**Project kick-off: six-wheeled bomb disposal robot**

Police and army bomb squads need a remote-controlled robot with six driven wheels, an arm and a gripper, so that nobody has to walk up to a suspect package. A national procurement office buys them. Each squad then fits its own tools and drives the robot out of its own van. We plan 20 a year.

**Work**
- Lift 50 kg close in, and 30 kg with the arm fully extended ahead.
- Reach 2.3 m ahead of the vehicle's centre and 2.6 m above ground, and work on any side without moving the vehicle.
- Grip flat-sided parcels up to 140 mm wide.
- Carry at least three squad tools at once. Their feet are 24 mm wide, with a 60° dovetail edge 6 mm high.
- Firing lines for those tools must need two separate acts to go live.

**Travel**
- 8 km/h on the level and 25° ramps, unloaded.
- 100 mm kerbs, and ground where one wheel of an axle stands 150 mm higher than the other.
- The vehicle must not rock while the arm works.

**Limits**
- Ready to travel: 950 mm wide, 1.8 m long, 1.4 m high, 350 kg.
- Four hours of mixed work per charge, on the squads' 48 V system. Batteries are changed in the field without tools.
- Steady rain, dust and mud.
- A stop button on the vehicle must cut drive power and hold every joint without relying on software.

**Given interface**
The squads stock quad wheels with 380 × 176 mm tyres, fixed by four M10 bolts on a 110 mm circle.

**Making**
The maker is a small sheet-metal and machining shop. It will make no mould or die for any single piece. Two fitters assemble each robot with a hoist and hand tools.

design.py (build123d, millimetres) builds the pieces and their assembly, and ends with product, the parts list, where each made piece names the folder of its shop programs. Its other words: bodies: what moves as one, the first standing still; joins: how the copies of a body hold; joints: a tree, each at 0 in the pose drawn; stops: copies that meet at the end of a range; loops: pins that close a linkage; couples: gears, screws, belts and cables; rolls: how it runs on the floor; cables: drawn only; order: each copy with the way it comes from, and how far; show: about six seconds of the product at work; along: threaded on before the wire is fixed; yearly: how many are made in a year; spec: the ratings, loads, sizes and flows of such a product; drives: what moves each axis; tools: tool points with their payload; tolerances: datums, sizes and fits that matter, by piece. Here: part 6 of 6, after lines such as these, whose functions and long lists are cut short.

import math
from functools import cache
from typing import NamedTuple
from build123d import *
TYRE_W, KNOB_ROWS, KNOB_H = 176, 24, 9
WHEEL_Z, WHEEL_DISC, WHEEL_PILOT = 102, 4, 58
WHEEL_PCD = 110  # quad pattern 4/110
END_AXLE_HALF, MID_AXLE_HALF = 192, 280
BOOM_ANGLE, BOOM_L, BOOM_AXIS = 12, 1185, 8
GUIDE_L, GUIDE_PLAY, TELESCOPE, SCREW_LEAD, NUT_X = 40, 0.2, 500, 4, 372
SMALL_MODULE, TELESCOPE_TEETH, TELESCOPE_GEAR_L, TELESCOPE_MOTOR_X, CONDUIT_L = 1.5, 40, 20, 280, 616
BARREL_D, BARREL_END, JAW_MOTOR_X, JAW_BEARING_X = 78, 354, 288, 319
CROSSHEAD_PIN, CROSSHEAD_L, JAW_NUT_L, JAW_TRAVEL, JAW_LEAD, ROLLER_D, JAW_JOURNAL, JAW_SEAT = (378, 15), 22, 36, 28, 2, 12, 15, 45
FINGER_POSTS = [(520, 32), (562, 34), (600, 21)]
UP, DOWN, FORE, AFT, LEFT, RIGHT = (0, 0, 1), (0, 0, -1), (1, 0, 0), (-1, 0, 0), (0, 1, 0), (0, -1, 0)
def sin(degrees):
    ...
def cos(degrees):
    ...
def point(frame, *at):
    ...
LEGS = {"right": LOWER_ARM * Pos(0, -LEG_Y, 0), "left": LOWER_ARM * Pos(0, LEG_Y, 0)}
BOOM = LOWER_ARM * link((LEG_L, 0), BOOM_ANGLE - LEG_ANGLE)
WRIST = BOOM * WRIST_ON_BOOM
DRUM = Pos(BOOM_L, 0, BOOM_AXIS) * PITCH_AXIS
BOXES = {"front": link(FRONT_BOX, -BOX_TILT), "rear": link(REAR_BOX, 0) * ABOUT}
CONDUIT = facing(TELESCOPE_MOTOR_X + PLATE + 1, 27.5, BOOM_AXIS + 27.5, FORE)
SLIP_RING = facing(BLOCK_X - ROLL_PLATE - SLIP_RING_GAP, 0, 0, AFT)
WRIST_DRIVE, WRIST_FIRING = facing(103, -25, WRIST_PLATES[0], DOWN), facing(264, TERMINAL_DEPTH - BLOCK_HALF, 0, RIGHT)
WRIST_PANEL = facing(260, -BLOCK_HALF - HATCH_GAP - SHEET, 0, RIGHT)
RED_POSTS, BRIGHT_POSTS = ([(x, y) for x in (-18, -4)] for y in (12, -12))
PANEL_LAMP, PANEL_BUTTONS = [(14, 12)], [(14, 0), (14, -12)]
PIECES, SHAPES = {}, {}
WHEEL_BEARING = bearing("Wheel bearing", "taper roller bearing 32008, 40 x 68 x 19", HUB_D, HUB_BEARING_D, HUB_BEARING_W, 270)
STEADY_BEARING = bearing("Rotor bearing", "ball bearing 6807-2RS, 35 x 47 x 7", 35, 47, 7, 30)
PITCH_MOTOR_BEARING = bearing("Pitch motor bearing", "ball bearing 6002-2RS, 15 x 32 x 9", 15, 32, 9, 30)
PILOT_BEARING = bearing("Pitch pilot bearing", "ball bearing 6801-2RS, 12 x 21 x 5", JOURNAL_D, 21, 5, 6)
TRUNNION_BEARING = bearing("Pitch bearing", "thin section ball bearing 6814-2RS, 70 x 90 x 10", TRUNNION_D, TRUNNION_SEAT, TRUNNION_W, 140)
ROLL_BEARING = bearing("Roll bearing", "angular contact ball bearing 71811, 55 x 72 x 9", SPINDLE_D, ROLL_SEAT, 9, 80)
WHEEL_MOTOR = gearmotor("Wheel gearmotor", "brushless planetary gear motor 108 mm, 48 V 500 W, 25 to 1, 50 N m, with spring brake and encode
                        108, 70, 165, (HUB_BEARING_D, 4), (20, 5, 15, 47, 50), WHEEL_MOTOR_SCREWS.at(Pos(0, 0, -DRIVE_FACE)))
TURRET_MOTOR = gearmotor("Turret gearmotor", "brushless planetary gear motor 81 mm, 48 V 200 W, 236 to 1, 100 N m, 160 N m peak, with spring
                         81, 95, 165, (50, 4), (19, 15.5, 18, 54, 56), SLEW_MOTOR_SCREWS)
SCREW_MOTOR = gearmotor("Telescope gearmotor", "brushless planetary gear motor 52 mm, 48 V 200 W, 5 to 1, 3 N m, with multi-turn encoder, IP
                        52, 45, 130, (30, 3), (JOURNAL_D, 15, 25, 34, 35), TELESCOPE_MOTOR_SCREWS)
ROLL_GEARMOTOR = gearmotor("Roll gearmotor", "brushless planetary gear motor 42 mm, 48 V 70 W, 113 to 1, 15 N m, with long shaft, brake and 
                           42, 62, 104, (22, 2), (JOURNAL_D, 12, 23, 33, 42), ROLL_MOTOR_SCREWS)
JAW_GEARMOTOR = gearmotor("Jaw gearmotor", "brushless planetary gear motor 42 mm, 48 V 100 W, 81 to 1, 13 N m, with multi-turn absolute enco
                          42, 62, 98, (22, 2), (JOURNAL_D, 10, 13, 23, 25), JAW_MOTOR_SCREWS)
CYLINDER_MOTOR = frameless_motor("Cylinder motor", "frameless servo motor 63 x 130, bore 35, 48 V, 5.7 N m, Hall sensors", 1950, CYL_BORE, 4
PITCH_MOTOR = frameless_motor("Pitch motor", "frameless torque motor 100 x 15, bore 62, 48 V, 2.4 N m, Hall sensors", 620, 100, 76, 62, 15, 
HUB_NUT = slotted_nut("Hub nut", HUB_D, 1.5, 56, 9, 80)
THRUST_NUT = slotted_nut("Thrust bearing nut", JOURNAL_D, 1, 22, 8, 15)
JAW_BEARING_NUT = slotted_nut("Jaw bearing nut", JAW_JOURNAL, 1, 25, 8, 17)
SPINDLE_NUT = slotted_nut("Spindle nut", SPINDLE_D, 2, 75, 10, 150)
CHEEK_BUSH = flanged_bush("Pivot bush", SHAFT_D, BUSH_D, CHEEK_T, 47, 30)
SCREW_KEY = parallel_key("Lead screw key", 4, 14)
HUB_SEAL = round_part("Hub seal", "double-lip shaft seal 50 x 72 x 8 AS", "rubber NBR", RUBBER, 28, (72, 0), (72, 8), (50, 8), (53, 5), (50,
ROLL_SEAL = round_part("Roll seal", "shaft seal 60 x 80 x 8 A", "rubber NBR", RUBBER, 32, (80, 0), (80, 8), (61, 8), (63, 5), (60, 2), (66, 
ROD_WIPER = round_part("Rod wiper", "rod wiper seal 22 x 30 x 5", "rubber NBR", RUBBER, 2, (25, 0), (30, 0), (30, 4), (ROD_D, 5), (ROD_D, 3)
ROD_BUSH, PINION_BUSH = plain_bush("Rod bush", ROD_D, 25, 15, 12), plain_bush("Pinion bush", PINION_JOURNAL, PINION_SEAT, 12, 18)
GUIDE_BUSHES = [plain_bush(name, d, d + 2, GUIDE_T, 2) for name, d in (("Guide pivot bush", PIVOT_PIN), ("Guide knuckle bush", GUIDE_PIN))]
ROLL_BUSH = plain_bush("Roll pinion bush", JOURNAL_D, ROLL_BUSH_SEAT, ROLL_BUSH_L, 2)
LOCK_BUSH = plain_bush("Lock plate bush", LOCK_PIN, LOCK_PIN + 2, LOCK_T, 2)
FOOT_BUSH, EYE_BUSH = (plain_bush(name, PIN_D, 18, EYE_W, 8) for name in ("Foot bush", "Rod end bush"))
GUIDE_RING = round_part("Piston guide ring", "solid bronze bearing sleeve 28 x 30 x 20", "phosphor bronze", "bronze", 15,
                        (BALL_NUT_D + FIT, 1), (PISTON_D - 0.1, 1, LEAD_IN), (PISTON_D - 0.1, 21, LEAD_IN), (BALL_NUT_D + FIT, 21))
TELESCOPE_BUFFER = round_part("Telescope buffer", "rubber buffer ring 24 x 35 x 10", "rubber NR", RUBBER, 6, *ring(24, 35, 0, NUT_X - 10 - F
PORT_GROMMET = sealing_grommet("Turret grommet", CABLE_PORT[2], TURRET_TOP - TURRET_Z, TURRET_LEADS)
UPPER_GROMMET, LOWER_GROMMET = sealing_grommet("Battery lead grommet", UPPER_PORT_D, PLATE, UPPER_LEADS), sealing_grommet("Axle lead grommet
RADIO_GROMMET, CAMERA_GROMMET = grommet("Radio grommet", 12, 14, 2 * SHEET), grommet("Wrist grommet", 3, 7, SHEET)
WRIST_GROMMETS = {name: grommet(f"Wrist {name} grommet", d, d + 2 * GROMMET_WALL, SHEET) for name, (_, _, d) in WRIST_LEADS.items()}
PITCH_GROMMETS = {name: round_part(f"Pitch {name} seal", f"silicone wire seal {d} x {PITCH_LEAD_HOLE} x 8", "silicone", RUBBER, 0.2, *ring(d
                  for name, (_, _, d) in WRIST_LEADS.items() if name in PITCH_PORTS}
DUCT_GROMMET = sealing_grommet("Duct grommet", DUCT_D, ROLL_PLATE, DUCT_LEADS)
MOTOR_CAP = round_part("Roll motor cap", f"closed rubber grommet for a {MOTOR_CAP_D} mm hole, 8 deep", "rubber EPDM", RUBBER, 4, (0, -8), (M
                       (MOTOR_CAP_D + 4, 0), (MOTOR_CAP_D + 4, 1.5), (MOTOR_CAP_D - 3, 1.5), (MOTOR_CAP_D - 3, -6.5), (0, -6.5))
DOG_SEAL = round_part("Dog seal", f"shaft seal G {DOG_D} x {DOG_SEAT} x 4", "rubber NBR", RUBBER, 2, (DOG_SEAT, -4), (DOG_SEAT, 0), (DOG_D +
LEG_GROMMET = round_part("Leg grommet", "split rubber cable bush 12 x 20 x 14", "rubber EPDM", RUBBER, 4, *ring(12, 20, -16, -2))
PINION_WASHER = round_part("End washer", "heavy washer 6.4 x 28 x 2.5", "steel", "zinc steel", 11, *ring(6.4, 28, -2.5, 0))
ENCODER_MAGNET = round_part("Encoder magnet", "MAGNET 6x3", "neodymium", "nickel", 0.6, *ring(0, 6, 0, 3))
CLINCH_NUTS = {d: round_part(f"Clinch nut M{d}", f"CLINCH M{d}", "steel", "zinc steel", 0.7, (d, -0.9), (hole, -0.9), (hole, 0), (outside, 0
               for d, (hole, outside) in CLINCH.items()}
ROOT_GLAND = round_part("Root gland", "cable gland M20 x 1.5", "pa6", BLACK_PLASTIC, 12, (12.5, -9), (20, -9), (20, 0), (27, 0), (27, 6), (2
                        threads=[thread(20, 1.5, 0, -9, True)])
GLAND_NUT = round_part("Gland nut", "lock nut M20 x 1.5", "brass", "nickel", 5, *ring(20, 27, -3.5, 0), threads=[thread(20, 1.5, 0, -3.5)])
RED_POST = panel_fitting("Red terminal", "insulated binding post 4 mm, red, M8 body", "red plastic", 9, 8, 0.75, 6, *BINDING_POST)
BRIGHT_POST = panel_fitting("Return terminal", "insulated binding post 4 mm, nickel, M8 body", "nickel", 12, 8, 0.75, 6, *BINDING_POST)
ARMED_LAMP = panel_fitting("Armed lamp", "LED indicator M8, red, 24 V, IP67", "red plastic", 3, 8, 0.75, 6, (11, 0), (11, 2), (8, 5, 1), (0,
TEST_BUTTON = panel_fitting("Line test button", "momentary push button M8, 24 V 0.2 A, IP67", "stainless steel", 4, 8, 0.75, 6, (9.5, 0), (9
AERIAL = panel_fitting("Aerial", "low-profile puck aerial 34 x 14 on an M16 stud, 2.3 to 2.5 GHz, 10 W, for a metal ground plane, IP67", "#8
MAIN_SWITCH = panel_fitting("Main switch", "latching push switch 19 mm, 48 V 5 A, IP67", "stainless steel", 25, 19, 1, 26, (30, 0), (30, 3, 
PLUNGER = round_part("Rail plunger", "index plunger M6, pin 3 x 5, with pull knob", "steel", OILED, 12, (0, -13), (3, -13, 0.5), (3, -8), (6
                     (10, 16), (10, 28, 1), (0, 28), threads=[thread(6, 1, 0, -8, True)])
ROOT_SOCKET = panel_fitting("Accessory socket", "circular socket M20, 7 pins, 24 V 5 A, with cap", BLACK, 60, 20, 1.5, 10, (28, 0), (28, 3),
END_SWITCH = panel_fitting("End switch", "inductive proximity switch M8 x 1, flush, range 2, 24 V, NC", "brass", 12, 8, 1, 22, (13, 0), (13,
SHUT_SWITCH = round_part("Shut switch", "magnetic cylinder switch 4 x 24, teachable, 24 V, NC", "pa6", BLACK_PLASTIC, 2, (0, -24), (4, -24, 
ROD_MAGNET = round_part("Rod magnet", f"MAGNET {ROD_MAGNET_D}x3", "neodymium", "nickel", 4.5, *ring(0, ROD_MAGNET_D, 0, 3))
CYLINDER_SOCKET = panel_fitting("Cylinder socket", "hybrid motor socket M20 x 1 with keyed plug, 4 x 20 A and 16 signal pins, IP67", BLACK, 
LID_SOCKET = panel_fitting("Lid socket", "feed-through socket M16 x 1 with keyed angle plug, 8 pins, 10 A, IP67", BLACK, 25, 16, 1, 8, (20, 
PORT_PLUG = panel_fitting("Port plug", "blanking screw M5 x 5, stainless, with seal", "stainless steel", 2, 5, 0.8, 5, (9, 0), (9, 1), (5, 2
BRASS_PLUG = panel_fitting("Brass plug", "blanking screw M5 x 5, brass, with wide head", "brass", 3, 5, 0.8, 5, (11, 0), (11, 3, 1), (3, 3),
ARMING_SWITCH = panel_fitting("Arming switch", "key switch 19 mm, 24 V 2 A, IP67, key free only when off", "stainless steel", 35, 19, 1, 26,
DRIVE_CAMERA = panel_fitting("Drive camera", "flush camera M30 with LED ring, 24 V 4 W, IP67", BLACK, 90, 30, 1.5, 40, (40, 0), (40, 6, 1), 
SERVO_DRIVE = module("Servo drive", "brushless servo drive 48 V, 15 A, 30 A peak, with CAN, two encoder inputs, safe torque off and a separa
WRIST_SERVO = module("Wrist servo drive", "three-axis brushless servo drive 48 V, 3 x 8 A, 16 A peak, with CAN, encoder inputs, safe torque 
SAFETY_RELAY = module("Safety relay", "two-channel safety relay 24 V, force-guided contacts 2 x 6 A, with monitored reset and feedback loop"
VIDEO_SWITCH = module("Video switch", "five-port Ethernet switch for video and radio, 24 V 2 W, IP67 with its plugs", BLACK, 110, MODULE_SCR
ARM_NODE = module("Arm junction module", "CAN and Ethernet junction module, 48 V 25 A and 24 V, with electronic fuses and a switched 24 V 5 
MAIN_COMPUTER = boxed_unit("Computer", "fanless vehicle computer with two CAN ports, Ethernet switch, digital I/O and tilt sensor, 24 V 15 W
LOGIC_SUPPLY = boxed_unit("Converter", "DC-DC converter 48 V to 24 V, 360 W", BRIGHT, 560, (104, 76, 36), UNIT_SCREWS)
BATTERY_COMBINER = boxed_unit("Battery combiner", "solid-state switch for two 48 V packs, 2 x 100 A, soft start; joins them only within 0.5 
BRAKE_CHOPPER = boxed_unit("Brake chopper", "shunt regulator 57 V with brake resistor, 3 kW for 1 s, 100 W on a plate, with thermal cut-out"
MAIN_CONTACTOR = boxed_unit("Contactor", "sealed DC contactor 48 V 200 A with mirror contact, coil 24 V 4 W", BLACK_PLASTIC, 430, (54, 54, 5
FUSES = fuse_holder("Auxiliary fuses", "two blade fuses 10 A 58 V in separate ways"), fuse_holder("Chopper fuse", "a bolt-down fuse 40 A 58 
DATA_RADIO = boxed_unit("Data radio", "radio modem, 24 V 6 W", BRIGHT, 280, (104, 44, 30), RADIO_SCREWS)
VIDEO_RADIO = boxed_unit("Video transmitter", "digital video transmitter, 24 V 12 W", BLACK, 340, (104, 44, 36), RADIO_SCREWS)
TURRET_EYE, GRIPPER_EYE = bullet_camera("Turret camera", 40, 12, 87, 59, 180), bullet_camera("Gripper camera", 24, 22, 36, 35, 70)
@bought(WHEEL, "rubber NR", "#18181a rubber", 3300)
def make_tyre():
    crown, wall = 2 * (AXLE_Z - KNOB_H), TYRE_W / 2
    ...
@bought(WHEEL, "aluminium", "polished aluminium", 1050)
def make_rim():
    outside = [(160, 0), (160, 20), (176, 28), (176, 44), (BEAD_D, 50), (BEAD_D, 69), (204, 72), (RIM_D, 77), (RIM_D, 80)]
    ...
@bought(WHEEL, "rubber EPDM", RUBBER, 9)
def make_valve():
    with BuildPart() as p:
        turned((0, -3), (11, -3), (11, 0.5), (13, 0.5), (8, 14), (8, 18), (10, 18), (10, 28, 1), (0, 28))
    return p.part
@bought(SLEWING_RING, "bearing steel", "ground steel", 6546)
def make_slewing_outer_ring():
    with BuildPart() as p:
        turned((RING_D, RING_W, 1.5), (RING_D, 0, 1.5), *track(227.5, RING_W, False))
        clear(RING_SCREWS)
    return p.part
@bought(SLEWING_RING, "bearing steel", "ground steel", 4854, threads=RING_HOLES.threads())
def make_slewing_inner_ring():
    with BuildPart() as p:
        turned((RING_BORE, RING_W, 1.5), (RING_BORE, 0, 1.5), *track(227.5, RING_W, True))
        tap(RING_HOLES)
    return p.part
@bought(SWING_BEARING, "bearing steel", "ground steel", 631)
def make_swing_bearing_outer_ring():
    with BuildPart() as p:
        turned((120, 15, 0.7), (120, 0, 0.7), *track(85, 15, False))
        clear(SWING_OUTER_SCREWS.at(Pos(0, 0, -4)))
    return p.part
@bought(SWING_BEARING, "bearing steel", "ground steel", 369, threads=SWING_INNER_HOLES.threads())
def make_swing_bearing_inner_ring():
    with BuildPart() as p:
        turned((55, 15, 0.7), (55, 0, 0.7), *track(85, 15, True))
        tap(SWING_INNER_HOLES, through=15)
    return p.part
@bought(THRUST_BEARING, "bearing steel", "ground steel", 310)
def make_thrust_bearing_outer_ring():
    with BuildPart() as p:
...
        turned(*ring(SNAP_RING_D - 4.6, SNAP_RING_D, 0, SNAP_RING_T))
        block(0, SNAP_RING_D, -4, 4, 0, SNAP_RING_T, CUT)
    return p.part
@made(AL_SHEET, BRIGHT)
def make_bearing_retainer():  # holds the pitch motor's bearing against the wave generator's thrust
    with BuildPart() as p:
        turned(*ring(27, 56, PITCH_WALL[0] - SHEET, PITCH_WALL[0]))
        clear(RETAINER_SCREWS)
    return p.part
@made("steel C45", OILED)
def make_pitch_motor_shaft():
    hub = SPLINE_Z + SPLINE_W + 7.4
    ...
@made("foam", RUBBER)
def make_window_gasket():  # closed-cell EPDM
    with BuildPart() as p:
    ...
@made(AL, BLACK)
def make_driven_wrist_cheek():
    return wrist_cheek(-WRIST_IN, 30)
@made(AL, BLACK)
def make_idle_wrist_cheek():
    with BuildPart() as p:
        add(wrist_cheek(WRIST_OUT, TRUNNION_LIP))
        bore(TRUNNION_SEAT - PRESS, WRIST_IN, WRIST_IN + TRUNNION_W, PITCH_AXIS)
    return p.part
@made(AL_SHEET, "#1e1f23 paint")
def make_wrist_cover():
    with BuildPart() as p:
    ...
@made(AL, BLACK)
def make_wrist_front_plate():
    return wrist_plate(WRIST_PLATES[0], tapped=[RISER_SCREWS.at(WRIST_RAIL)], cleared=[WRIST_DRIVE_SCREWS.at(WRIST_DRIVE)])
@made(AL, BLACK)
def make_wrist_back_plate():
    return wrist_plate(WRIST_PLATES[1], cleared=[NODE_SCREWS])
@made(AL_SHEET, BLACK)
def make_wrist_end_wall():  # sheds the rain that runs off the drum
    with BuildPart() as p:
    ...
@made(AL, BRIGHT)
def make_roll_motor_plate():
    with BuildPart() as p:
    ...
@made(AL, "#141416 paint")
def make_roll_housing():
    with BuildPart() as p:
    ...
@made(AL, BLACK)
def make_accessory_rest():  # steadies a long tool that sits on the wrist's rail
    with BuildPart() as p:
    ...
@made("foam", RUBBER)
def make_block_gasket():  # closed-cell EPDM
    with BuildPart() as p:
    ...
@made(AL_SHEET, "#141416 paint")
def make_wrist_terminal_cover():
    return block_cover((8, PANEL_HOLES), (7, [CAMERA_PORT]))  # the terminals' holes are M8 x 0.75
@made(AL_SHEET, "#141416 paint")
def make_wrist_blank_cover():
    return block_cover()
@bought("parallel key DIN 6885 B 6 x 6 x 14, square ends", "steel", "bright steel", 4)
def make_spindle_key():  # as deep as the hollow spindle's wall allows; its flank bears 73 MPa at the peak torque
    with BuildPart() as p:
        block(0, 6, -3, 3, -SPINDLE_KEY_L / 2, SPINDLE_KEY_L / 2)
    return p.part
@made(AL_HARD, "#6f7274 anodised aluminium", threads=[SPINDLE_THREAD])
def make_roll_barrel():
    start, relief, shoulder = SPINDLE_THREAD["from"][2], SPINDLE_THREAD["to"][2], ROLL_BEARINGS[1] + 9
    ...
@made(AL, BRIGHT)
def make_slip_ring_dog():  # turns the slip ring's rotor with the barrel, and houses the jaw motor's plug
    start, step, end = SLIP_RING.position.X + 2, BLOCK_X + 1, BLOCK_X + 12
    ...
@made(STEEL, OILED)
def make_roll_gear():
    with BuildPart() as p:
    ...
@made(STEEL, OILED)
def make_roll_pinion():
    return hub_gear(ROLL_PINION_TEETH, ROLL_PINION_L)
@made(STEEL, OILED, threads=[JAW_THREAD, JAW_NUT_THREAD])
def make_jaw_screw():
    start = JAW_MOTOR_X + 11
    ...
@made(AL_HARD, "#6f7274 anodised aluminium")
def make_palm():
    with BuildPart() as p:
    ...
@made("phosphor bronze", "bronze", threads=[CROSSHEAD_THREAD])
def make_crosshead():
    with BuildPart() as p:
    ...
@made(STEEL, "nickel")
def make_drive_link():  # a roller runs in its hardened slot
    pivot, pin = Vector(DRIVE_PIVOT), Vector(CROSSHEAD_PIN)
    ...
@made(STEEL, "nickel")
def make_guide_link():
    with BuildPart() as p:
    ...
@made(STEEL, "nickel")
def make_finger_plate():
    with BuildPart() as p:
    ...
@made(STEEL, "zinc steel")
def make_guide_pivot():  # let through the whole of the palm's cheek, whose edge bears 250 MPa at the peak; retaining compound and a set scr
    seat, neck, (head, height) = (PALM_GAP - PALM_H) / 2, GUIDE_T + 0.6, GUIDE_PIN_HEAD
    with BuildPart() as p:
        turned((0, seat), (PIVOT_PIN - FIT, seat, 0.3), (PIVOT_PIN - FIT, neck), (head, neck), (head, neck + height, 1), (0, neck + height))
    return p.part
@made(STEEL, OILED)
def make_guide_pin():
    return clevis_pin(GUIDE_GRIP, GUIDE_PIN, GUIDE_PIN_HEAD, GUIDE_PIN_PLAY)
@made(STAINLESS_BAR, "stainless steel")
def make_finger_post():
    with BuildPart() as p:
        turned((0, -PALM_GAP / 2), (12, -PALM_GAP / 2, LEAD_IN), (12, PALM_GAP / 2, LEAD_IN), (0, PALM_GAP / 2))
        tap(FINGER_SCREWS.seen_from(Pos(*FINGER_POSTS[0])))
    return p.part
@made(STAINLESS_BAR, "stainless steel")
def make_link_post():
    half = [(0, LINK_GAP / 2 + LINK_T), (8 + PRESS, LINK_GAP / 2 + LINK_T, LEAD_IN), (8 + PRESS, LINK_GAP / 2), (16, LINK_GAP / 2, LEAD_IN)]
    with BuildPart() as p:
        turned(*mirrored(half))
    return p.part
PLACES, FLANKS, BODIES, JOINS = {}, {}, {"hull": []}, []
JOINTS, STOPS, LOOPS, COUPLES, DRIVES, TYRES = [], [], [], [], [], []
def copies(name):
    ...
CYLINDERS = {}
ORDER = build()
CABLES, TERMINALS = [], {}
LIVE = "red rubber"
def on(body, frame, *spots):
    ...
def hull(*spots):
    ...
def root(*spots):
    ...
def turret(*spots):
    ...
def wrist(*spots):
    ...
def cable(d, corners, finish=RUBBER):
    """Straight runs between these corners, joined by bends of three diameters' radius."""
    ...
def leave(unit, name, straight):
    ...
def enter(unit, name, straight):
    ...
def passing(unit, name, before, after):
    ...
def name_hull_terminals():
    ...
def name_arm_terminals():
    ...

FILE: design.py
def trunk_along_leg():
    """Up the left leg's hollow, and out in a loop that takes up the elbow's swing."""
    leg = LEGS["left"]
    return on("lower arm", leg, (350, 0, -8), (480, 0, -26)) + passing("left leg", "head", -46, 60) + on("lower arm", leg, (525, -88, 108), (432, -112, 72))


def wrist_cable_in_telescope():
    """From the conduit in coils round the screw guard, 1170 long for the stroke of 500; then in a loose turn round the pitch drive's trunnion."""
    x, r = CONDUIT.position.X + CONDUIT_L + 27, CONDUIT.position.Y
    coils = [(x + 2.3 * k, r * a, BOOM_AXIS + r * b) for k, (a, b) in enumerate(7 * [(1, 1), (-1, 1), (-1, -1), (1, -1)])]
    turn = [(66 * cos(a), -66 * sin(a), 69) for a in (135, 95, 55, 15, -22)]
    return root(*coils[:2]) + on("telescope", BOOM, *coils[2:], (coils[-1][0] + 28, r, BOOM_AXIS + 6)) + on("telescope", BOOM * DRUM, (-100, 0, 14.6), (-59, 0, 14.6), (-59, 0, 69), *turn)


def round_trunnion(name, straight, z, inside):
    """A loose turn the same way round as the wrist cable's: the wrist unwinds it as it rises, and leaves it slack when it is right down."""
    turn = [(52 * cos(a), -52 * sin(a), z) for a in (135, 100, 65, 30, -5, -40, -75)]
    return passing("pitch motor", name, -11, straight) + on("telescope", BOOM * DRUM, *turn[:3]) + on("wrist", BOOM * DRUM, *turn[3:]) + passing("wrist wall", name, 27, -inside)


def lay_supply():
    cable(10, leave("front battery", "plus", 7) + on("hull", BOXES["front"], (50, -39, -22)) + passing("front upper grommet", "plus", 4, -28) + hull((80, -105, 333))
          + enter("combiner", "front", 39), LIVE)
    cable(10, leave("front battery", "minus", 6) + on("hull", BOXES["front"], (50, -28, -22)) + passing("front upper grommet", "minus", 5, -36) + hull((96, -106, 367), (5, -112, 283))
          + enter("right power board", "minus 1", 19))
    cable(10, leave("rear battery", "plus", 18) + passing("rear upper grommet", "plus", 31, -23) + hull((-172, 25, 281), (-181, 7, 244), (-177, -37, 255), (-131, -55, 281))
          + enter("combiner", "rear", 19), LIVE)
    cable(10, leave("rear battery", "minus", 6) + passing("rear upper grommet", "minus", 21, -25) + hull((-106, 87, 288)) + enter("left power board", "minus 1", 33))
    cable(10, leave("combiner", "out", 17) + enter("contactor", "in", 54), LIVE)
    cable(10, leave("contactor", "right", 11) + enter("right power board", "plus 1", 22), LIVE)
    cable(10, leave("contactor", "left", 17) + enter("left power board", "plus 1", 88), LIVE)
    cable(10, leave("right power board", "minus 2", 99) + enter("left power board", "minus 2", 107))
    cable(10, leave("left power board", "plus 2", 23) + hull((-135, 110, 241)) + enter("chopper fuse", "in", 40), LIVE)
    cable(6, leave("chopper fuse", "out", 26) + enter("chopper", "plus", 10), LIVE)
    cable(6, leave("chopper", "minus", 11) + hull((-148, 80, 213)) + enter("left power board", "minus 3", 28))
    cable(5, leave("combiner", "converter", 7) + enter("converter fuse", "in", 28), LIVE)
    cable(5, leave("combiner", "charger", 16) + enter("charging fuse", "in", 37), LIVE)
    cable(4, leave("converter fuse", "out", 10) + hull((-66, 51, 158)) + enter("converter", "plus", 13), LIVE)
    cable(4, leave("converter fuse", "precharge", 7) + hull((-53, -72, 207), (93, 7, 184)) + enter("precharge", "battery", 45), LIVE)
    cable(4, leave("right power board", 6, 4) + hull((-44, -55, 215), (69, 2, 187)) + enter("precharge", "link", 49), LIVE)
    cable(4, leave("converter", "minus", 12) + hull((-176, 5, 189)) + enter("right power board", "minus 3", 26))
    cable(6, leave("converter", "out", 7) + hull((-18, 69, 140), (102, 4, 174)) + enter("stop board", "supply", 50))
    cable(8, leave("right power board", 1, 19) + hull((-66, -141, 333), (116, -132, 346)) + enter("rear right wheel drive", "supply", 26))
    cable(8, leave("right power board", 2, 21) + hull((-80, -113, 329), (31, -127, 337), (108, -147, 311)) + enter("front right wheel drive", "supply", 28))
    cable(8, leave("right power board", 3, 24) + hull((-56, -72, 231), (92, -8, 186)) + enter("middle right wheel drive", "supply", 43))
    cable(8, leave("right power board", 4, 18) + enter("slip ring", "right shoulder", 10))
    cable(8, leave("right power board", 5, 18) + enter("slip ring", "elbow", 12))
    cable(8, leave("left power board", 1, 104) + enter("slip ring", "boom", 33))
    cable(8, leave("left power board", 2, 17) + enter("slip ring", "left shoulder", 12))
    cable(8, leave("left power board", 3, 19) + hull((-129, 98, 306), (42, 133, 354)) + enter("turret drive", "supply", 91))
    cable(8, leave("left power board", 4, 41) + hull((103, 17, 179)) + enter("middle left wheel drive", "supply", 39))
    cable(8, leave("left power board", 5, 18) + hull((54, 107, 325), (107, 120, 319)) + enter("front left wheel drive", "supply", 45))
    cable(8, leave("left power board", 6, 21) + hull((-66, 134, 333), (119, 146, 343)) + enter("rear left wheel drive", "supply", 23))


def lay_controls():
    cable(8, leave("computer", "stop board", 14) + hull((-38, -65, 154), (108, -15, 208)) + enter("stop board", "computer", 41))
    cable(7, leave("safety relay", "lead", 23) + enter("stop board", "safety relay", 38))
    cable(4, leave("contactor", "coil", 29) + enter("stop board", "contactor", 42))
    cable(4, leave("combiner", "enable", 6) + hull((71, -124, 327), (126, -73, 291)) + enter("stop board", "enable", 33))
    cable(6, leave("stop board", "arm bus", 59) + hull((72, 88, 325)) + enter("slip ring", "bus", 14))
    cable(6, leave("stop board", "wheel bus", 58) + hull((121, 84, 270)) + enter("turret drive", "bus 1", 7))
    cable(6, leave("turret drive", "bus 2", 18) + enter("rear left wheel drive", "bus 2", 23))
    cable(6, leave("rear left wheel drive", "bus 1", 18) + hull((110, 115, 251)) + enter("front left wheel drive", "bus 1", 20))
    cable(6, leave("front left wheel drive", "bus 2", 23) + enter("middle left wheel drive", "bus 2", 18))
    cable(6, leave("middle left wheel drive", "bus 1", 29) + enter("middle right wheel drive", "bus 2", 34))
    cable(6, leave("middle right wheel drive", "bus 1", 18) + enter("front right wheel drive", "bus 1", 23))
    cable(6, leave("front right wheel drive", "bus 2", 20) + enter("rear right wheel drive", "bus 2", 20))
    cable(5, leave("computer", "Ethernet", 12) + enter("slip ring", "Ethernet", 6))


def lay_wheels_and_pods():
    cable(7, leave("turret drive", "motor", 16) + enter("turret motor", "lead", 237))
    cable(8, leave("middle right wheel drive", "motor", 23) + hull((119, -41, 193)) + enter("middle right wheel motor", "lead", 75))
    cable(8, leave("middle left wheel drive", "motor", 31) + hull((111, 35, 186)) + enter("middle left wheel motor", "lead", 73))
    cable(8, leave("front right wheel drive", "motor", 22) + passing("front lower grommet", "right wheel", -31, 63) + passing("front wall", "right", -4, 0)
          + enter("front right wheel motor", "lead", 28))
    cable(8, leave("front left wheel drive", "motor", 22) + passing("front lower grommet", "left wheel", -31, 63) + passing("front wall", "left", -4, 0)
          + enter("front left wheel motor", "lead", 28))
    cable(4, leave("stop board", "front lock", 20) + passing("front lower grommet", "lock", -18, 7) + hull((240, -40, 163), (330, -60, 168), (385, -60, 185), (390, -70, 272)) + enter("front lock", "lead", 20))
    cable(8, leave("rear right wheel drive", "motor", 46) + hull((114, -73, 196), (95, -47, 182), (-77, -32, 144), (-168, -13, 143))
          + passing("rear lower grommet", "right wheel", -19, 4) + passing("rear wall", "right", -3, 0) + enter("rear right wheel motor", "lead", 28))
    cable(8, leave("rear left wheel drive", "motor", 21) + hull((136, 95, 253), (91, 44, 181), (-48, 49, 166), (-145, 43, 163)) + passing("rear lower grommet", "left wheel", -19, 4)
          + passing("rear wall", "left", -3, 0) + enter("rear left wheel motor", "lead", 28))
    cable(4, leave("stop board", "rear lock", 16) + hull((84, 15, 198), (-148, 45, 185)) + passing("rear lower grommet", "lock", -29, 7)
          + hull((-396, 151, 165), (-396, 151, 256), (-406, 144, 265), (-418, 37, 294)) + enter("rear lock", "lead", 20))
    cable(3, leave("stop button", "lead", 7) + enter("front lid socket", "pins 1", 7))
    cable(3, leave("main switch", "lead", 5) + enter("front lid socket", "pins 2", 5))
    cable(5, leave("charging socket", "lead", 13) + enter("rear lid socket", "pins 2", 10))
    cable(4, leave("front camera", "lead", 3) + enter("front camera socket", "pins 2", 10))
    cable(6, leave("front lid socket", "plug", 11) + passing("front lid socket", "slack", -68, 36) + hull((216, 33, 331)) + passing("front upper grommet", "lid", 7, -15)
          + enter("stop board", "lid", 17))
    cable(4, leave("front camera socket", "plug", 20) + passing("front camera socket", "slack", -45, 34) + hull((212, 22, 330)) + passing("front upper grommet", "camera", 6, -15)
          + hull((62, -71, 322)) + enter("computer", "front camera", 8))
    cable(4, leave("rear camera", "lead", 25) + enter("rear camera socket", "pins 2", 12))
    cable(6, leave("rear lid socket", "plug", 11) + passing("rear lid socket", "slack", -68, 39) + hull((-233, -1, 299)) + passing("rear upper grommet", "lid", 11, -20)
          + hull((-169, -46, 271)) + enter("charging fuse", "out", 9))
    cable(4, leave("rear camera socket", "plug", 20) + passing("rear camera socket", "slack", -45, 36) + hull((-235, 8, 299)) + passing("rear upper grommet", "camera", 7, -19)
          + hull((-144, -69, 199)) + enter("computer", "rear camera", 9))


def lay_turret():
    """Each lead from the slip ring to a drive lies in a service loop 200 long; each cylinder's cable stands in a bow with 70 or more to spare at full reach."""
    cable(8, leave("slip ring rotor", "right shoulder", 38) + turret((-46, 15, 382), (-62, -58, 372)) + enter("right shoulder drive", "supply", 25))
    cable(9, leave("right shoulder drive", "motor", 34) + passing("turret grommet", "right shoulder", -55, 30) + turret((35, -61, 490), (44, -62, 552), (84, -76, 569))
          + enter("right shoulder cylinder", "socket", 35))
    cable(8, leave("slip ring rotor", "elbow", 24) + turret((-6, 70, 352), (-89, -6, 340)) + enter("elbow drive", "supply", 42))
    cable(9, leave("elbow drive", "motor", 31) + turret((36, 13, 373)) + passing("turret grommet", "elbow", -44, 36) + turret((80, -95, 449), (91, -108, 506))
          + enter("elbow cylinder", "socket", 12))
    cable(8, leave("slip ring rotor", "left shoulder", 31) + turret((67, -6, 370), (41, 82, 331)) + enter("left shoulder drive", "supply", 17))
    cable(9, leave("left shoulder drive", "motor", 44) + passing("turret grommet", "left shoulder", -47, 30) + turret((41, 65, 488), (34, 72, 547), (102, 83, 565))
          + enter("left shoulder cylinder", "socket", 29))
    cable(5, leave("slip ring rotor", "bus", 17) + turret((5, -74, 358), (62, -38, 335), (45, -23, 368)) + enter("right shoulder drive", "bus 1", 8))
    cable(5, leave("right shoulder drive", "bus 2", 19) + enter("elbow drive", "bus 2", 16))
    cable(5, leave("elbow drive", "bus 1", 16) + enter("left shoulder drive", "bus 1", 18))
    cable(4, leave("slip ring rotor", "camera", 33) + passing("turret grommet", "camera", -31, 16) + enter("turret camera", "lead", 48))
    cable(4, leave("left shoulder drive", "encoder", 15) + passing("turret grommet", "encoder", -44, 91) + enter("shoulder encoder", "lead", 14))
    cable(12, leave("slip ring rotor", "trunk", 10) + passing("turret grommet", "trunk", -34, 122) + passing("left leg", "foot", 112, -53) + trunk_along_leg()
          + passing("root gland", "trunk", 80, -41) + enter("boom junction", "trunk", 9))
    for cylinder in CYLINDERS.values():  # both end switches join their motor's plug
        along = lambda *spots: on(cylinder.body, cylinder.frame, *spots)
        cable(3, leave(cylinder.body, "out", 10) + along((3, 63, 350), (10, 39.5, 310), (10, 39.5, 70), (10, 45, 47)))
        cable(2.5, leave(cylinder.body, "shut", 10) + along((-17, 37, 345), (-17, 37, 130), (-12, 40, 105), (4, 40, 70), (8, 45, 47)))


def lay_boom():
    cable(7, leave("boom junction", "telescope", 13) + root((192, -14, 100)) + enter("telescope drive", "supply", 19))
    cable(6, leave("telescope drive", "motor", 64) + enter("telescope motor", "lead", 62))
    cable(4, leave("telescope drive", "encoder", 17) + root((178, -53, 47)) + enter("elbow encoder", "lead", 4))
    cable(4, leave("boom junction", "switch", 5) + root((252, 4, 98)) + enter("video switch", "junction", 5))
    cable(5, leave("boom junction", "accessory", 48) + root((12, -59, 90)) + enter("accessory socket", "supply", 14))
    cable(4, leave("video switch", "accessory", 4) + enter("accessory socket", "video", 2))
    cable(4, leave("boom junction", "key", 4) + enter("arming key", "lead", 3))
    cable(4, leave("boom junction", "firing", 34) + root((221, 1, 39), (158, -108, 56)) + enter("boom firing module", "in", 12))
    cable(5, leave("boom firing module", "out", 25) + enter("boom terminals", "lead", 106))
    cable(4, leave("boom junction", "data radio", 12) + passing("radio grommet", "data radio", -20, 16) + enter("data radio", "lead", 10))
    cable(4, leave("boom junction", "video transmitter", 14) + passing("radio grommet", "video transmitter", -12, 16) + enter("video transmitter", "lead", 14))
    cable(3, leave("boom junction", "lid terminal", 9) + passing("radio grommet", "lid terminal", -21, 5) + root((197, 96, 138)) + enter("lid terminal", "lead", 9))
    cable(4, leave("video switch", "video transmitter", 7) + root((210, 21, 102)) + passing("radio grommet", "video", -39, 15) + enter("video transmitter", "video", 23))
    cable(3, leave("data radio", "aerial", 9) + enter("data radio aerial", "lead", 9))
    cable(3, leave("video transmitter", "aerial", 10) + enter("video transmitter aerial", "lead", 10))
    cable(9, leave("boom junction", "wrist", 10) + passing("conduit", "wrist", -33, 0) + wrist_cable_in_telescope() + passing("wrist wall", "cable", 23, -22) + wrist((109, 40, 24))
          + enter("wrist junction", "in", 15))


def lay_wrist():
    cable(6, leave("wrist junction", "drive", 29) + enter("wrist drive", "supply", 14))
    cable(5, round_trunnion("motor lead", 14, 59, 18) + enter("wrist drive", "pitch", 11))
    cable(4, round_trunnion("brake lead", 18, 73, 8) + wrist((102, 38, -18)) + enter("wrist drive", "pitch brake", 9))
    cable(5, leave("wrist drive", "roll", 14) + enter("roll motor", "lead", 11))
    cable(4, leave("wrist drive", "jaws", 10) + enter("wrist slip ring", "lead", 11))
    cable(4, leave("wrist junction", "firing", 11) + passing("duct", "firing", 8, -20) + enter("wrist firing module", "in", 3))
    cable(3, leave("wrist junction", "camera", 9) + passing("duct", "camera", 8, -52) + passing("wrist grommet", "camera", -13, 12)
          + wrist((240, -82, -92), (240, 0, -92), (260, 0, -92)))
    cable(3, on("gripper", WRIST, (SLIP_RING.position.X + 9, 0, 0), (JAW_MOTOR_X - 98, 0, 0)))  # slip ring to jaw motor
    cable(3, on("wrist", WRIST * WRIST_FIRING, (-4, 6, 6)) + on("wrist", WRIST * WRIST_PANEL, (*RED_POSTS[1], -6)))  # firing module to terminals
    cable(3, on("wrist", WRIST * WRIST_FIRING, (9, 0, 6)) + on("wrist", WRIST * WRIST_PANEL, (*PANEL_BUTTONS[0], -6)))  # and to lamp and buttons


name_hull_terminals()
name_arm_terminals()
for lay in (lay_supply, lay_controls, lay_wheels_and_pods, lay_turret, lay_boom, lay_wrist):
    lay()

if __name__ == "__main__":
    assembly = Compound(children=[
        *copies("Hull floor"),  # Hull floor
        *copies("Computer"),  # Computer
        *copies("Unit screw"),  # Unit screw
        *copies("Converter"),  # Converter
        *copies("Contactor"),  # Contactor
        *copies("Drive wall"),  # Drive wall
        *copies("Servo drive"),  # Servo drive
        *copies("Safety relay"),  # Safety relay
        *copies("Servo screw"),  # Servo screw
        *copies("Board spacer"),  # Board spacer
        *copies("Stop board"),  # Stop board
        *copies("Board screw"),  # Board screw
        *copies("Board wall"),  # Board wall
        *copies("Battery lead grommet"),  # Battery lead grommet
        *copies("Axle lead grommet"),  # Axle lead grommet
        *copies("Power board"),  # Power board
        *copies("Bulkhead"),  # Bulkhead
        *copies("Hull side"),  # Hull side
        *copies("Axle stub"),  # Axle stub
        *copies("Battery combiner"),  # Battery combiner
        *copies("Auxiliary fuses"),  # Auxiliary fuses
        *copies("Stub screw"),  # Stub screw
        *copies("Brake chopper"),  # Brake chopper
        *copies("Chopper fuse"),  # Chopper fuse
        *copies("Hull ramp"),  # Hull ramp
        *copies("Hull sill"),  # Hull sill
        *copies("Hull screw"),  # Hull screw
        *copies("Hub carrier"),  # Hub carrier
        *copies("Wheel bearing outer ring"),  # Wheel bearing outer ring
        *copies("Wheel bearing inner ring"),  # Wheel bearing inner ring
        *copies("Hub seal"),  # Hub seal
        *copies("Wheel hub"),  # Wheel hub
        *copies("Hub plug"),  # Hub plug
        *copies("Hub nut"),  # Hub nut
        *copies("Wheel gearmotor"),  # Wheel gearmotor
        *copies("Wheel gearmotor shaft"),  # Wheel gearmotor shaft
        *copies("Wheel motor screw"),  # Wheel motor screw
        *copies("Middle carrier screw"),  # Middle carrier screw
        *copies("Axle tube"),  # Axle tube
        *copies("Axle saddle"),  # Axle saddle
        *copies("Lock plate"),  # Lock plate
        *copies("Lock plate bush"),  # Lock plate bush
        *copies("Saddle screw"),  # Saddle screw
        *copies("Swing bearing outer ring"),  # Swing bearing outer ring
        *copies("Swing bearing inner ring"),  # Swing bearing inner ring
        *copies("Swing bearing screw"),  # Swing bearing screw
        *copies("Axle horn"),  # Axle horn
        *copies("Carrier screw"),  # Carrier screw
        *copies("Front axle lock"),  # Front axle lock
        *copies("Axle lock rod"),  # Axle lock rod
        *copies("Lock pin"),  # Lock pin
        *copies("Circlip 10"),  # Circlip 10
        *copies("Front wall"),  # Front wall
        *copies("Lock stud"),  # Lock stud
        *copies("Swing spigot"),  # Swing spigot
        *copies("Circlip 16"),  # Circlip 16
        *copies("Swing shoe"),  # Swing shoe
        *copies("Axle screw"),  # Axle screw
        *copies("Shoe screw"),  # Shoe screw
        *copies("End wall dowel"),  # End wall dowel
        *copies("End wall screw"),  # End wall screw
        *copies("Rear axle lock"),  # Rear axle lock
        *copies("Rear wall"),  # Rear wall
        *copies("Deck"),  # Deck
        *copies("Pinion bush"),  # Pinion bush
        *copies("Slewing outer ring"),  # Slewing outer ring
        *copies("Slewing inner ring"),  # Slewing inner ring
        *copies("Slewing ring screw"),  # Slewing ring screw
        *copies("Turret gear"),  # Turret gear
        *copies("Turret gear screw"),  # Turret gear screw
        *copies("Motor bridge"),  # Motor bridge
        *copies("Turret gearmotor"),  # Turret gearmotor
        *copies("Turret gearmotor shaft"),  # Turret gearmotor shaft
        *copies("Turret motor screw"),  # Turret motor screw
        *copies("Turret pinion"),  # Turret pinion
        *copies("Pinion set screw"),  # Pinion set screw
        *copies("Motor bridge screw"),  # Motor bridge screw
        *copies("Slip ring carrier"),  # Slip ring carrier
        *copies("Turret slip ring"),  # Turret slip ring
        *copies("Turret slip ring rotor"),  # Turret slip ring rotor
        *copies("Turret slip ring screw"),  # Turret slip ring screw
        *copies("Slip ring carrier screw"),  # Slip ring carrier screw
        *copies("Guard rail"),  # Guard rail
        *copies("Guard rail screw"),  # Guard rail screw
        *copies("Deck screw"),  # Deck screw
        *copies("Tether screw"),  # Tether screw
        *copies("Bay roof"),  # Bay roof
        *copies("Hatch gasket"),  # Hatch gasket
        *copies("Hatch cover"),  # Hatch cover
        *copies("Hatch screw"),  # Hatch screw
        *copies("Battery tub"),  # Battery tub
        *copies("Clinch nut M5"),  # Clinch nut M5
        *copies("Clinch nut M4"),  # Clinch nut M4
        *copies("Battery pad"),  # Battery pad
        *copies("Tub screw"),  # Tub screw
        *copies("Guard"),  # Guard
        *copies("Guard screw"),  # Guard screw
        *copies("Tyre"),  # Tyre
        *copies("Rim"),  # Rim
        *copies("Valve"),  # Valve
        *copies("Hub cap"),  # Hub cap
        *copies("Wheel bolt"),  # Wheel bolt
        *copies("Hub cap screw"),  # Hub cap screw
        *copies("Turret plate"),  # Turret plate
        *copies("Cheek dowel"),  # Cheek dowel
        *copies("Port plug"),  # Port plug
        *copies("Turret servo screw"),  # Turret servo screw
        *copies("Turret cheek"),  # Turret cheek
        *copies("Pivot bush"),  # Pivot bush
        *copies("Encoder cheek"),  # Encoder cheek
        *copies("Anchor lug"),  # Anchor lug
        *copies("Cheek screw"),  # Cheek screw
        *copies("Turret skirt"),  # Turret skirt
        *copies("Skirt screw"),  # Skirt screw
        *copies("Turret screw"),  # Turret screw
        *copies("Turret grommet"),  # Turret grommet
        *copies("Leg frame"),  # Leg frame
        *copies("Leg plate"),  # Leg plate
        *copies("Leg pin bush"),  # Leg pin bush
        *copies("Leg clamp"),  # Leg clamp
        *copies("Leg screw"),  # Leg screw
        *copies("Leg clamp screw"),  # Leg clamp screw
        *copies("Wing screw"),  # Wing screw
        *copies("Leg grommet"),  # Leg grommet
        *copies("Encoder reader"),  # Encoder reader
        *copies("Encoder ring"),  # Encoder ring
        *copies("Reader screw"),  # Reader screw
        *copies("Shoulder shaft"),  # Shoulder shaft
        *copies("Shaft cap"),  # Shaft cap
        *copies("Shaft cap screw"),  # Shaft cap screw
        *copies("Shaft set screw"),  # Shaft set screw
        *copies("Encoder ring screw"),  # Encoder ring screw
        *copies("Cylinder bearing block"),  # Cylinder bearing block
        *copies("Thrust bearing outer ring"),  # Thrust bearing outer ring
        *copies("Thrust bearing inner ring"),  # Thrust bearing inner ring
        *copies("Thrust bearing screw"),  # Thrust bearing screw
        *copies("Ball screw"),  # Ball screw
        *copies("Ball nut"),  # Ball nut
        *copies("Piston guide ring"),  # Piston guide ring
        *copies("Rod union"),  # Rod union
        *copies("Shoulder rod"),  # Shoulder rod
        *copies("Rod magnet"),  # Rod magnet
        *copies("Rotor sleeve"),  # Rotor sleeve
        *copies("Cylinder motor rotor"),  # Cylinder motor rotor
        *copies("Sleeve set screw"),  # Sleeve set screw
        *copies("Thrust bearing nut"),  # Thrust bearing nut
        *copies("Cylinder brake"),  # Cylinder brake
        *copies("Cylinder brake hub"),  # Cylinder brake hub
        *copies("Cylinder brake screw"),  # Cylinder brake screw
        *copies("Encoder magnet"),  # Encoder magnet
        *copies("Cylinder barrel"),  # Cylinder barrel
        *copies("Rotor steady"),  # Rotor steady
        *copies("Rotor bearing outer ring"),  # Rotor bearing outer ring
        *copies("Rotor bearing inner ring"),  # Rotor bearing inner ring
        *copies("Cylinder motor stator"),  # Cylinder motor stator
        *copies("Cylinder foot"),  # Cylinder foot
        *copies("Foot bush"),  # Foot bush
        *copies("Cylinder socket"),  # Cylinder socket
        *copies("Motor encoder"),  # Motor encoder
        *copies("Motor encoder screw"),  # Motor encoder screw
        *copies("Cylinder head"),  # Cylinder head
        *copies("Rod bush"),  # Rod bush
        *copies("Rod wiper"),  # Rod wiper
        *copies("End switch"),  # End switch
        *copies("Shut switch"),  # Shut switch
        *copies("Cylinder foot screw"),  # Cylinder foot screw
        *copies("Cylinder head screw"),  # Cylinder head screw
        *copies("Rod end"),  # Rod end
        *copies("Rod end bush"),  # Rod end bush
        *copies("Rod end nut"),  # Rod end nut
        *copies("Anchor pin"),  # Anchor pin
        *copies("Leg pin"),  # Leg pin
        *copies("Elbow rod"),  # Elbow rod
        *copies("Boom flange"),  # Boom flange
        *copies("Outer tube"),  # Outer tube
        *copies("Telescope buffer"),  # Telescope buffer
        *copies("Cable conduit"),  # Cable conduit
        *copies("Inner tube"),  # Inner tube
        *copies("Mouth guide"),  # Mouth guide
        *copies("Pitch housing"),  # Pitch housing
        *copies("Pitch bearing cover"),  # Pitch bearing cover
        *copies("Pitch bearing outer ring"),  # Pitch bearing outer ring
        *copies("Pitch bearing inner ring"),  # Pitch bearing inner ring
        *copies("Pitch hub"),  # Pitch hub
        *copies("Pitch pilot bearing outer ring"),  # Pitch pilot bearing outer ring
        *copies("Pitch pilot bearing inner ring"),  # Pitch pilot bearing inner ring
        *copies("Flexspline"),  # Flexspline
        *copies("Flexspline screw"),  # Flexspline screw
        *copies("Drum screw"),  # Drum screw
        *copies("Circular spline"),  # Circular spline
        *copies("Pitch motor housing"),  # Pitch motor housing
        *copies("Pitch motor bearing outer ring"),  # Pitch motor bearing outer ring
        *copies("Pitch motor bearing inner ring"),  # Pitch motor bearing inner ring
        *copies("Pitch motor lead seal"),  # Pitch motor lead seal
        *copies("Pitch brake lead seal"),  # Pitch brake lead seal
        *copies("Bearing retainer"),  # Bearing retainer
        *copies("Retainer screw"),  # Retainer screw
        *copies("Pitch motor stator"),  # Pitch motor stator
        *copies("Pitch motor shaft"),  # Pitch motor shaft
        *copies("Pitch motor rotor"),  # Pitch motor rotor
        *copies("Wave generator"),  # Wave generator
        *copies("Wave generator screw"),  # Wave generator screw
        *copies("Brake"),  # Brake
        *copies("Brake hub"),  # Brake hub
        *copies("Brake screw"),  # Brake screw
        *copies("Encoder plug"),  # Encoder plug
        *copies("Snap ring"),  # Snap ring
        *copies("Circular spline screw"),  # Circular spline screw
        *copies("Nut block"),  # Nut block
        *copies("Lead nut"),  # Lead nut
        *copies("Lead screw"),  # Lead screw
        *copies("Lead nut screw"),  # Lead nut screw
        *copies("End washer"),  # End washer
        *copies("Pinion screw"),  # Pinion screw
        *copies("Screw guard"),  # Screw guard
        *copies("Slide pad"),  # Slide pad
        *copies("Neck screw"),  # Neck screw
        *copies("Pad screw"),  # Pad screw
        *copies("Lead screw key"),  # Lead screw key
        *copies("Telescope gear"),  # Telescope gear
        *copies("Gear set screw"),  # Gear set screw
        *copies("Telescope motor plate"),  # Telescope motor plate
        *copies("Telescope gearmotor"),  # Telescope gearmotor
        *copies("Telescope gearmotor shaft"),  # Telescope gearmotor shaft
        *copies("Telescope motor screw"),  # Telescope motor screw
        *copies("Rod yoke"),  # Rod yoke
        *copies("Root spine"),  # Root spine
        *copies("Firing module"),  # Firing module
        *copies("Yoke screw"),  # Yoke screw
        *copies("Firing module screw"),  # Firing module screw
        *copies("Root servo screw"),  # Root servo screw
        *copies("Boom flange screw"),  # Boom flange screw
        *copies("Motor plate screw"),  # Motor plate screw
        *copies("Stow hook"),  # Stow hook
        *copies("Hook screw"),  # Hook screw
        *copies("Right boom cover"),  # Right boom cover
        *copies("Left boom cover"),  # Left boom cover
        *copies("Terminal panel"),  # Terminal panel
        *copies("Red terminal"),  # Red terminal
        *copies("Return terminal"),  # Return terminal
        *copies("Armed lamp"),  # Armed lamp
        *copies("Line test button"),  # Line test button
        *copies("Panel screw"),  # Panel screw
        *copies("Wire cleat"),  # Wire cleat
        *copies("Accessory rail"),  # Accessory rail
        *copies("Rail wing screw"),  # Rail wing screw
        *copies("Rail screw"),  # Rail screw
        *copies("Cover screw"),  # Cover screw
        *copies("Guide screw"),  # Guide screw
        *copies("Grease plug"),  # Grease plug
        *copies("Elbow spacer"),  # Elbow spacer
        *copies("Elbow shaft"),  # Elbow shaft
        *copies("Boom pin"),  # Boom pin
        *copies("Turret camera"),  # Turret camera
        *copies("Camera screw"),  # Camera screw
        *copies("Root belly"),  # Root belly
        *copies("Root gland"),  # Root gland
        *copies("Gland nut"),  # Gland nut
        *copies("Belly screw"),  # Belly screw
        *copies("Root roof"),  # Root roof
        *copies("Right root skin"),  # Right root skin
        *copies("Left root skin"),  # Left root skin
        *copies("Mast foot"),  # Mast foot
        *copies("Mast foot screw"),  # Mast foot screw
        *copies("Brass plug"),  # Brass plug
        *copies("Video switch"),  # Video switch
        *copies("Module screw"),  # Module screw
        *copies("Arm junction module"),  # Arm junction module
        *copies("Accessory socket"),  # Accessory socket
        *copies("Arming switch"),  # Arming switch
        *copies("Main switch nut"),  # Main switch nut
        *copies("Rail plunger"),  # Rail plunger
        *copies("Mast rib"),  # Mast rib
        *copies("Mast screw"),  # Mast screw
        *copies("Roof screw"),  # Roof screw
        *copies("Skin screw"),  # Skin screw
        *copies("Radio box"),  # Radio box
        *copies("Earthing screw"),  # Earthing screw
        *copies("Radio grommet"),  # Radio grommet
        *copies("Data radio"),  # Data radio
        *copies("Video transmitter"),  # Video transmitter
        *copies("Radio lid"),  # Radio lid
        *copies("Aerial"),  # Aerial
        *copies("Radio lid screw"),  # Radio lid screw
        *copies("Roll housing"),  # Roll housing
        *copies("Roll bearing outer ring"),  # Roll bearing outer ring
        *copies("Roll bearing inner ring"),  # Roll bearing inner ring
        *copies("Roll seal"),  # Roll seal
        *copies("Roll pinion bush"),  # Roll pinion bush
        *copies("Roll barrel"),  # Roll barrel
        *copies("Jaw gearmotor"),  # Jaw gearmotor
        *copies("Jaw gearmotor shaft"),  # Jaw gearmotor shaft
        *copies("Jaw motor screw"),  # Jaw motor screw
        *copies("Slip ring dog"),  # Slip ring dog
        *copies("Jaw screw"),  # Jaw screw
        *copies("Jaw bearing outer ring"),  # Jaw bearing outer ring
        *copies("Jaw bearing inner ring"),  # Jaw bearing inner ring
        *copies("Jaw bearing nut"),  # Jaw bearing nut
        *copies("Spindle key"),  # Spindle key
        *copies("Roll gear"),  # Roll gear
        *copies("Spindle nut"),  # Spindle nut
        *copies("Roll motor plate"),  # Roll motor plate
        *copies("Dog seal"),  # Dog seal
        *copies("Duct grommet"),  # Duct grommet
        *copies("Roll gearmotor"),  # Roll gearmotor
        *copies("Roll gearmotor shaft"),  # Roll gearmotor shaft
        *copies("Slip ring spacer"),  # Slip ring spacer
        *copies("Slip ring"),  # Slip ring
        *copies("Slip ring rotor"),  # Slip ring rotor
        *copies("Roll motor screw"),  # Roll motor screw
        *copies("Slip ring screw"),  # Slip ring screw
        *copies("Roll pinion"),  # Roll pinion
        *copies("Dog set screw"),  # Dog set screw
        *copies("Block gasket"),  # Block gasket
        *copies("Wrist terminal cover"),  # Wrist terminal cover
        *copies("Wrist grommet"),  # Wrist grommet
        *copies("Wrist blank cover"),  # Wrist blank cover
        *copies("Gripper camera"),  # Gripper camera
        *copies("Accessory rest"),  # Accessory rest
        *copies("Palm"),  # Palm
        *copies("Roll plate screw"),  # Roll plate screw
        *copies("Block cover screw"),  # Block cover screw
        *copies("Rest screw"),  # Rest screw
        *copies("Palm screw"),  # Palm screw
        *copies("Crosshead"),  # Crosshead
        *copies("Link post"),  # Link post
        *copies("Drive link"),  # Drive link
        *copies("Crosshead roller"),  # Crosshead roller
        *copies("Crosshead pin"),  # Crosshead pin
        *copies("Link pivot pin"),  # Link pivot pin
        *copies("Finger plate"),  # Finger plate
        *copies("Finger post"),  # Finger post
        *copies("Grip sleeve"),  # Grip sleeve
        *copies("Finger screw"),  # Finger screw
        *copies("Knuckle pin"),  # Knuckle pin
        *copies("Knuckle washer"),  # Knuckle washer
        *copies("Guide link"),  # Guide link
        *copies("Guide pivot bush"),  # Guide pivot bush
        *copies("Guide knuckle bush"),  # Guide knuckle bush
        *copies("Guide pivot"),  # Guide pivot
        *copies("Guide pin"),  # Guide pin
        *copies("Guide pivot set screw"),  # Guide pivot set screw
        *copies("Driven wrist cheek"),  # Driven wrist cheek
        *copies("Trunnion screw"),  # Trunnion screw
        *copies("Wrist end wall"),  # Wrist end wall
        *copies("Roll motor cap"),  # Roll motor cap
        *copies("Wrist cable grommet"),  # Wrist cable grommet
        *copies("Wrist motor lead grommet"),  # Wrist motor lead grommet
        *copies("Wrist brake lead grommet"),  # Wrist brake lead grommet
        *copies("Wrist front plate"),  # Wrist front plate
        *copies("Wrist servo drive"),  # Wrist servo drive
        *copies("Wrist drive screw"),  # Wrist drive screw
        *copies("Wrist back plate"),  # Wrist back plate
        *copies("Wrist module screw"),  # Wrist module screw
        *copies("Wrist wall screw"),  # Wrist wall screw
        *copies("Idle wrist cheek"),  # Idle wrist cheek
        *copies("Wrist cheek screw"),  # Wrist cheek screw
        *copies("Wrist plate screw"),  # Wrist plate screw
        *copies("Window gasket"),  # Window gasket
        *copies("Wrist cover"),  # Wrist cover
        *copies("Wrist plug"),  # Wrist plug
        *copies("Wrist cover screw"),  # Wrist cover screw
        *copies("Rail riser"),  # Rail riser
        *copies("Wrist rail screw"),  # Wrist rail screw
        *copies("Battery"),  # Battery
        *copies("Front pod"),  # Front pod
        *copies("Camera bezel"),  # Camera bezel
        *copies("Bezel screw"),  # Bezel screw
        *copies("Drive camera"),  # Drive camera
        *copies("Camera guard"),  # Camera guard
        *copies("Stop button body"),  # Stop button body
        *copies("Stop button head"),  # Stop button head
        *copies("Main switch"),  # Main switch
        *copies("Stop button nut"),  # Stop button nut
        *copies("Battery lid"),  # Battery lid
        *copies("Lid pin"),  # Lid pin
        *copies("Lid gasket"),  # Lid gasket
        *copies("Lid socket"),  # Lid socket
        *copies("Lid vent"),  # Lid vent
        *copies("Handle"),  # Handle
        *copies("Pod screw"),  # Pod screw
        *copies("Handle screw"),  # Handle screw
        *copies("Latch"),  # Latch
        *copies("Latch catch"),  # Latch catch
        *copies("Latch screw"),  # Latch screw
        *copies("Rear pod"),  # Rear pod
        *copies("Charging socket"),  # Charging socket
    ])


def arm(shoulder_rods, elbow_rod):
    return {"right shoulder rod": shoulder_rods, "left shoulder rod": shoulder_rods, "elbow rod": elbow_rod}


product = {
    "name": "Six-wheeled bomb disposal robot",
    "yearly": 20,

    "pieces": PIECES,
    "bodies": BODIES,
    "joins": JOINS,
    "tolerances": {"together": [["Hull side", "Front wall"], ["Hull side", "Rear wall"]]},
    "joints": JOINTS,
    "stops": STOPS,
    "loops": LOOPS,
    "couples": COUPLES,
    "drives": DRIVES,
    # Load chart, in kg, on level ground with the axles locked and the gripper below 1.5 m; in brackets the load that tips the robot
    #   reach                                  1.0 m      1.4 m      2.0 m     2.56 m
    #   within 15 degrees of ahead or astern   50 (237)   50 (101)   36 (49)   23 (34)
    #   within 45 degrees                      50 (185)   50 (77)    21 (37)   13 (25)
    #   all round                              50 (130)   32 (50)    11 (21)   5 (14)
    # The chart keeps the centre of mass 8 degrees inside the tyres' outline. The computer works that margin out from the encoders, the cylinders' current and its tilt sensor,
    # so that a slope or a higher lift counts against it, and stops every move that would lessen it, driving too. Under 20 degrees the robot creeps at 0.15 m/s and 0.5 m/s2,
    # and slews at 5 degrees a second: a stop with all brakes then brings 4 J against the 15 J that tip it. Full speed needs the arm stowed, with over 40 degrees ahead and astern,
    # where the tyres slide first, and turns are held to 3 m/s2. Only then is an end axle freed, one at a time.
    # The computer also stops every move that would ask more than the rated 8 kN of the elbow's cylinder
    "tools": [{"on": "Palm-1", "at": point(WRIST, FINGER_POSTS[1][0], 0, 0), "payload_kg": 30}],
    "rolls": {"along": FORE, "wheels": TYRES},
    # Rails; 0 V returns from the power boards' studs to each battery, the chopper and the converter
    #   48 V, 200 A at most: two batteries, each with a 100 A fuse, to the combiner, which the main switch turns on. Only the 10 mm cables carry it.
    #   48 V auxiliary, 2 x 10 A: a fuse holder within 70 mm of the combiner guards the lead to the rear pod's charging socket, and those to converter and precharge.
    #   48 V link, 140 A with every drive at its rating, held to 200 A by the computer: combiner, contactor, both power boards. It is precharged through 22 ohms on the stop board;
    #     the chopper, behind a 40 A fuse, holds it under 57 V. Each wheel, the turret, each cylinder, the boom and the precharge lead has its own 25 A fuse, XT60 plug and 2.5 mm2 cores.
    #   24 V, 15 A: auxiliary fuse, converter, stop board; from there, through blade fuses, to the computer, the safety relay and the logic cores of both bus cables.
    #   24 V safe, 7.5 A for the wheels and 5 A for the arm: through the safety relay's contacts and the bus cables to each drive's brake output and torque enable; also to axle locks, contactor coil and arming key.
    # Buses; each bus cable holds CAN, 24 V, 24 V safe and 0 V, and no motor current
    #   Wheel bus: computer, stop board, turret drive and the six wheel drives in one chain.
    #   Arm bus: computer, stop board, slip ring; from its rotor to the three cylinder drives, and in the trunk cable to boom junction and wrist junction.
    #   Ethernet: both drive cameras and the slip ring to the computer; from the rotor to the turret camera, and in the trunk cable to radios, video switch and gripper camera.
    # Loads; each motor's cable also holds the cores of its brake and encoder
    #   Six wheel gearmotors (10 A, 24 A peak), turret gearmotor (5 A): seven drives on the drive wall. Two axle locks' valves (0.6 A) and their monitors: stop board.
    #   Three cylinders (15 A, 18 A peak; brake 0.75 A) with a switch for each end, and the shoulder encoder: three drives under the turret plate.
    #   Telescope gearmotor (5 A) and elbow encoder: the drive on the right spine. Radios, accessory socket (5 A) and lid terminal: boom junction.
    #   Pitch motor (8 A), roll gearmotor (2 A), jaw gearmotor (3 A, over the wrist's slip ring): the three-axis drive in the wrist, on the ten cores of the wrist cable.
    #   Boom and wrist terminals: a firing module each, fed only through the arming key, and fired by a second command; it lights the panel's lamp and reads its test buttons.
    # Stop: both contacts of the button, each in series with the watchdog relay, hold the safety relay. When it drops, torque is disabled, all brakes close, the axle locks' valves shut,
    # the contactor opens and the firing modules are dead, without software. It closes again only on the operator's reset, through the contactor's mirror contact.
    "cables": CABLES,
    "order": ORDER,
    "show": [
        {"move": {"roll": 500, "jaws": JAW_TRAVEL, "wrist pitch": 30}, "seconds": 1.3},
        {"move": {**arm(-132, -25), "telescope": 300, "wrist pitch": 14}, "seconds": 1.5},
        {"move": {"jaws": 8}, "seconds": 0.6},
        {"move": {**arm(-60, 95), "wrist pitch": 50, "wrist roll": 90}, "seconds": 1.3},
        {"move": {"turret": -70, "telescope": TELESCOPE, "wrist roll": 180}, "seconds": 1.3},
        {"move": {**arm(0, 0), "roll": 0, "turret": 0, "telescope": 0, "wrist pitch": 0}, "seconds": 1.6},
    ],
    "spec": {"grams": 300000, "size": [None, 2 * (MID_AXLE_HALF + WHEEL_Z) + TYRE_W, None], "volts": 48, "run_hours": 4, "mates": [["Wheel hub-1", f"PCD {WHEEL_PCD}"]]},
}
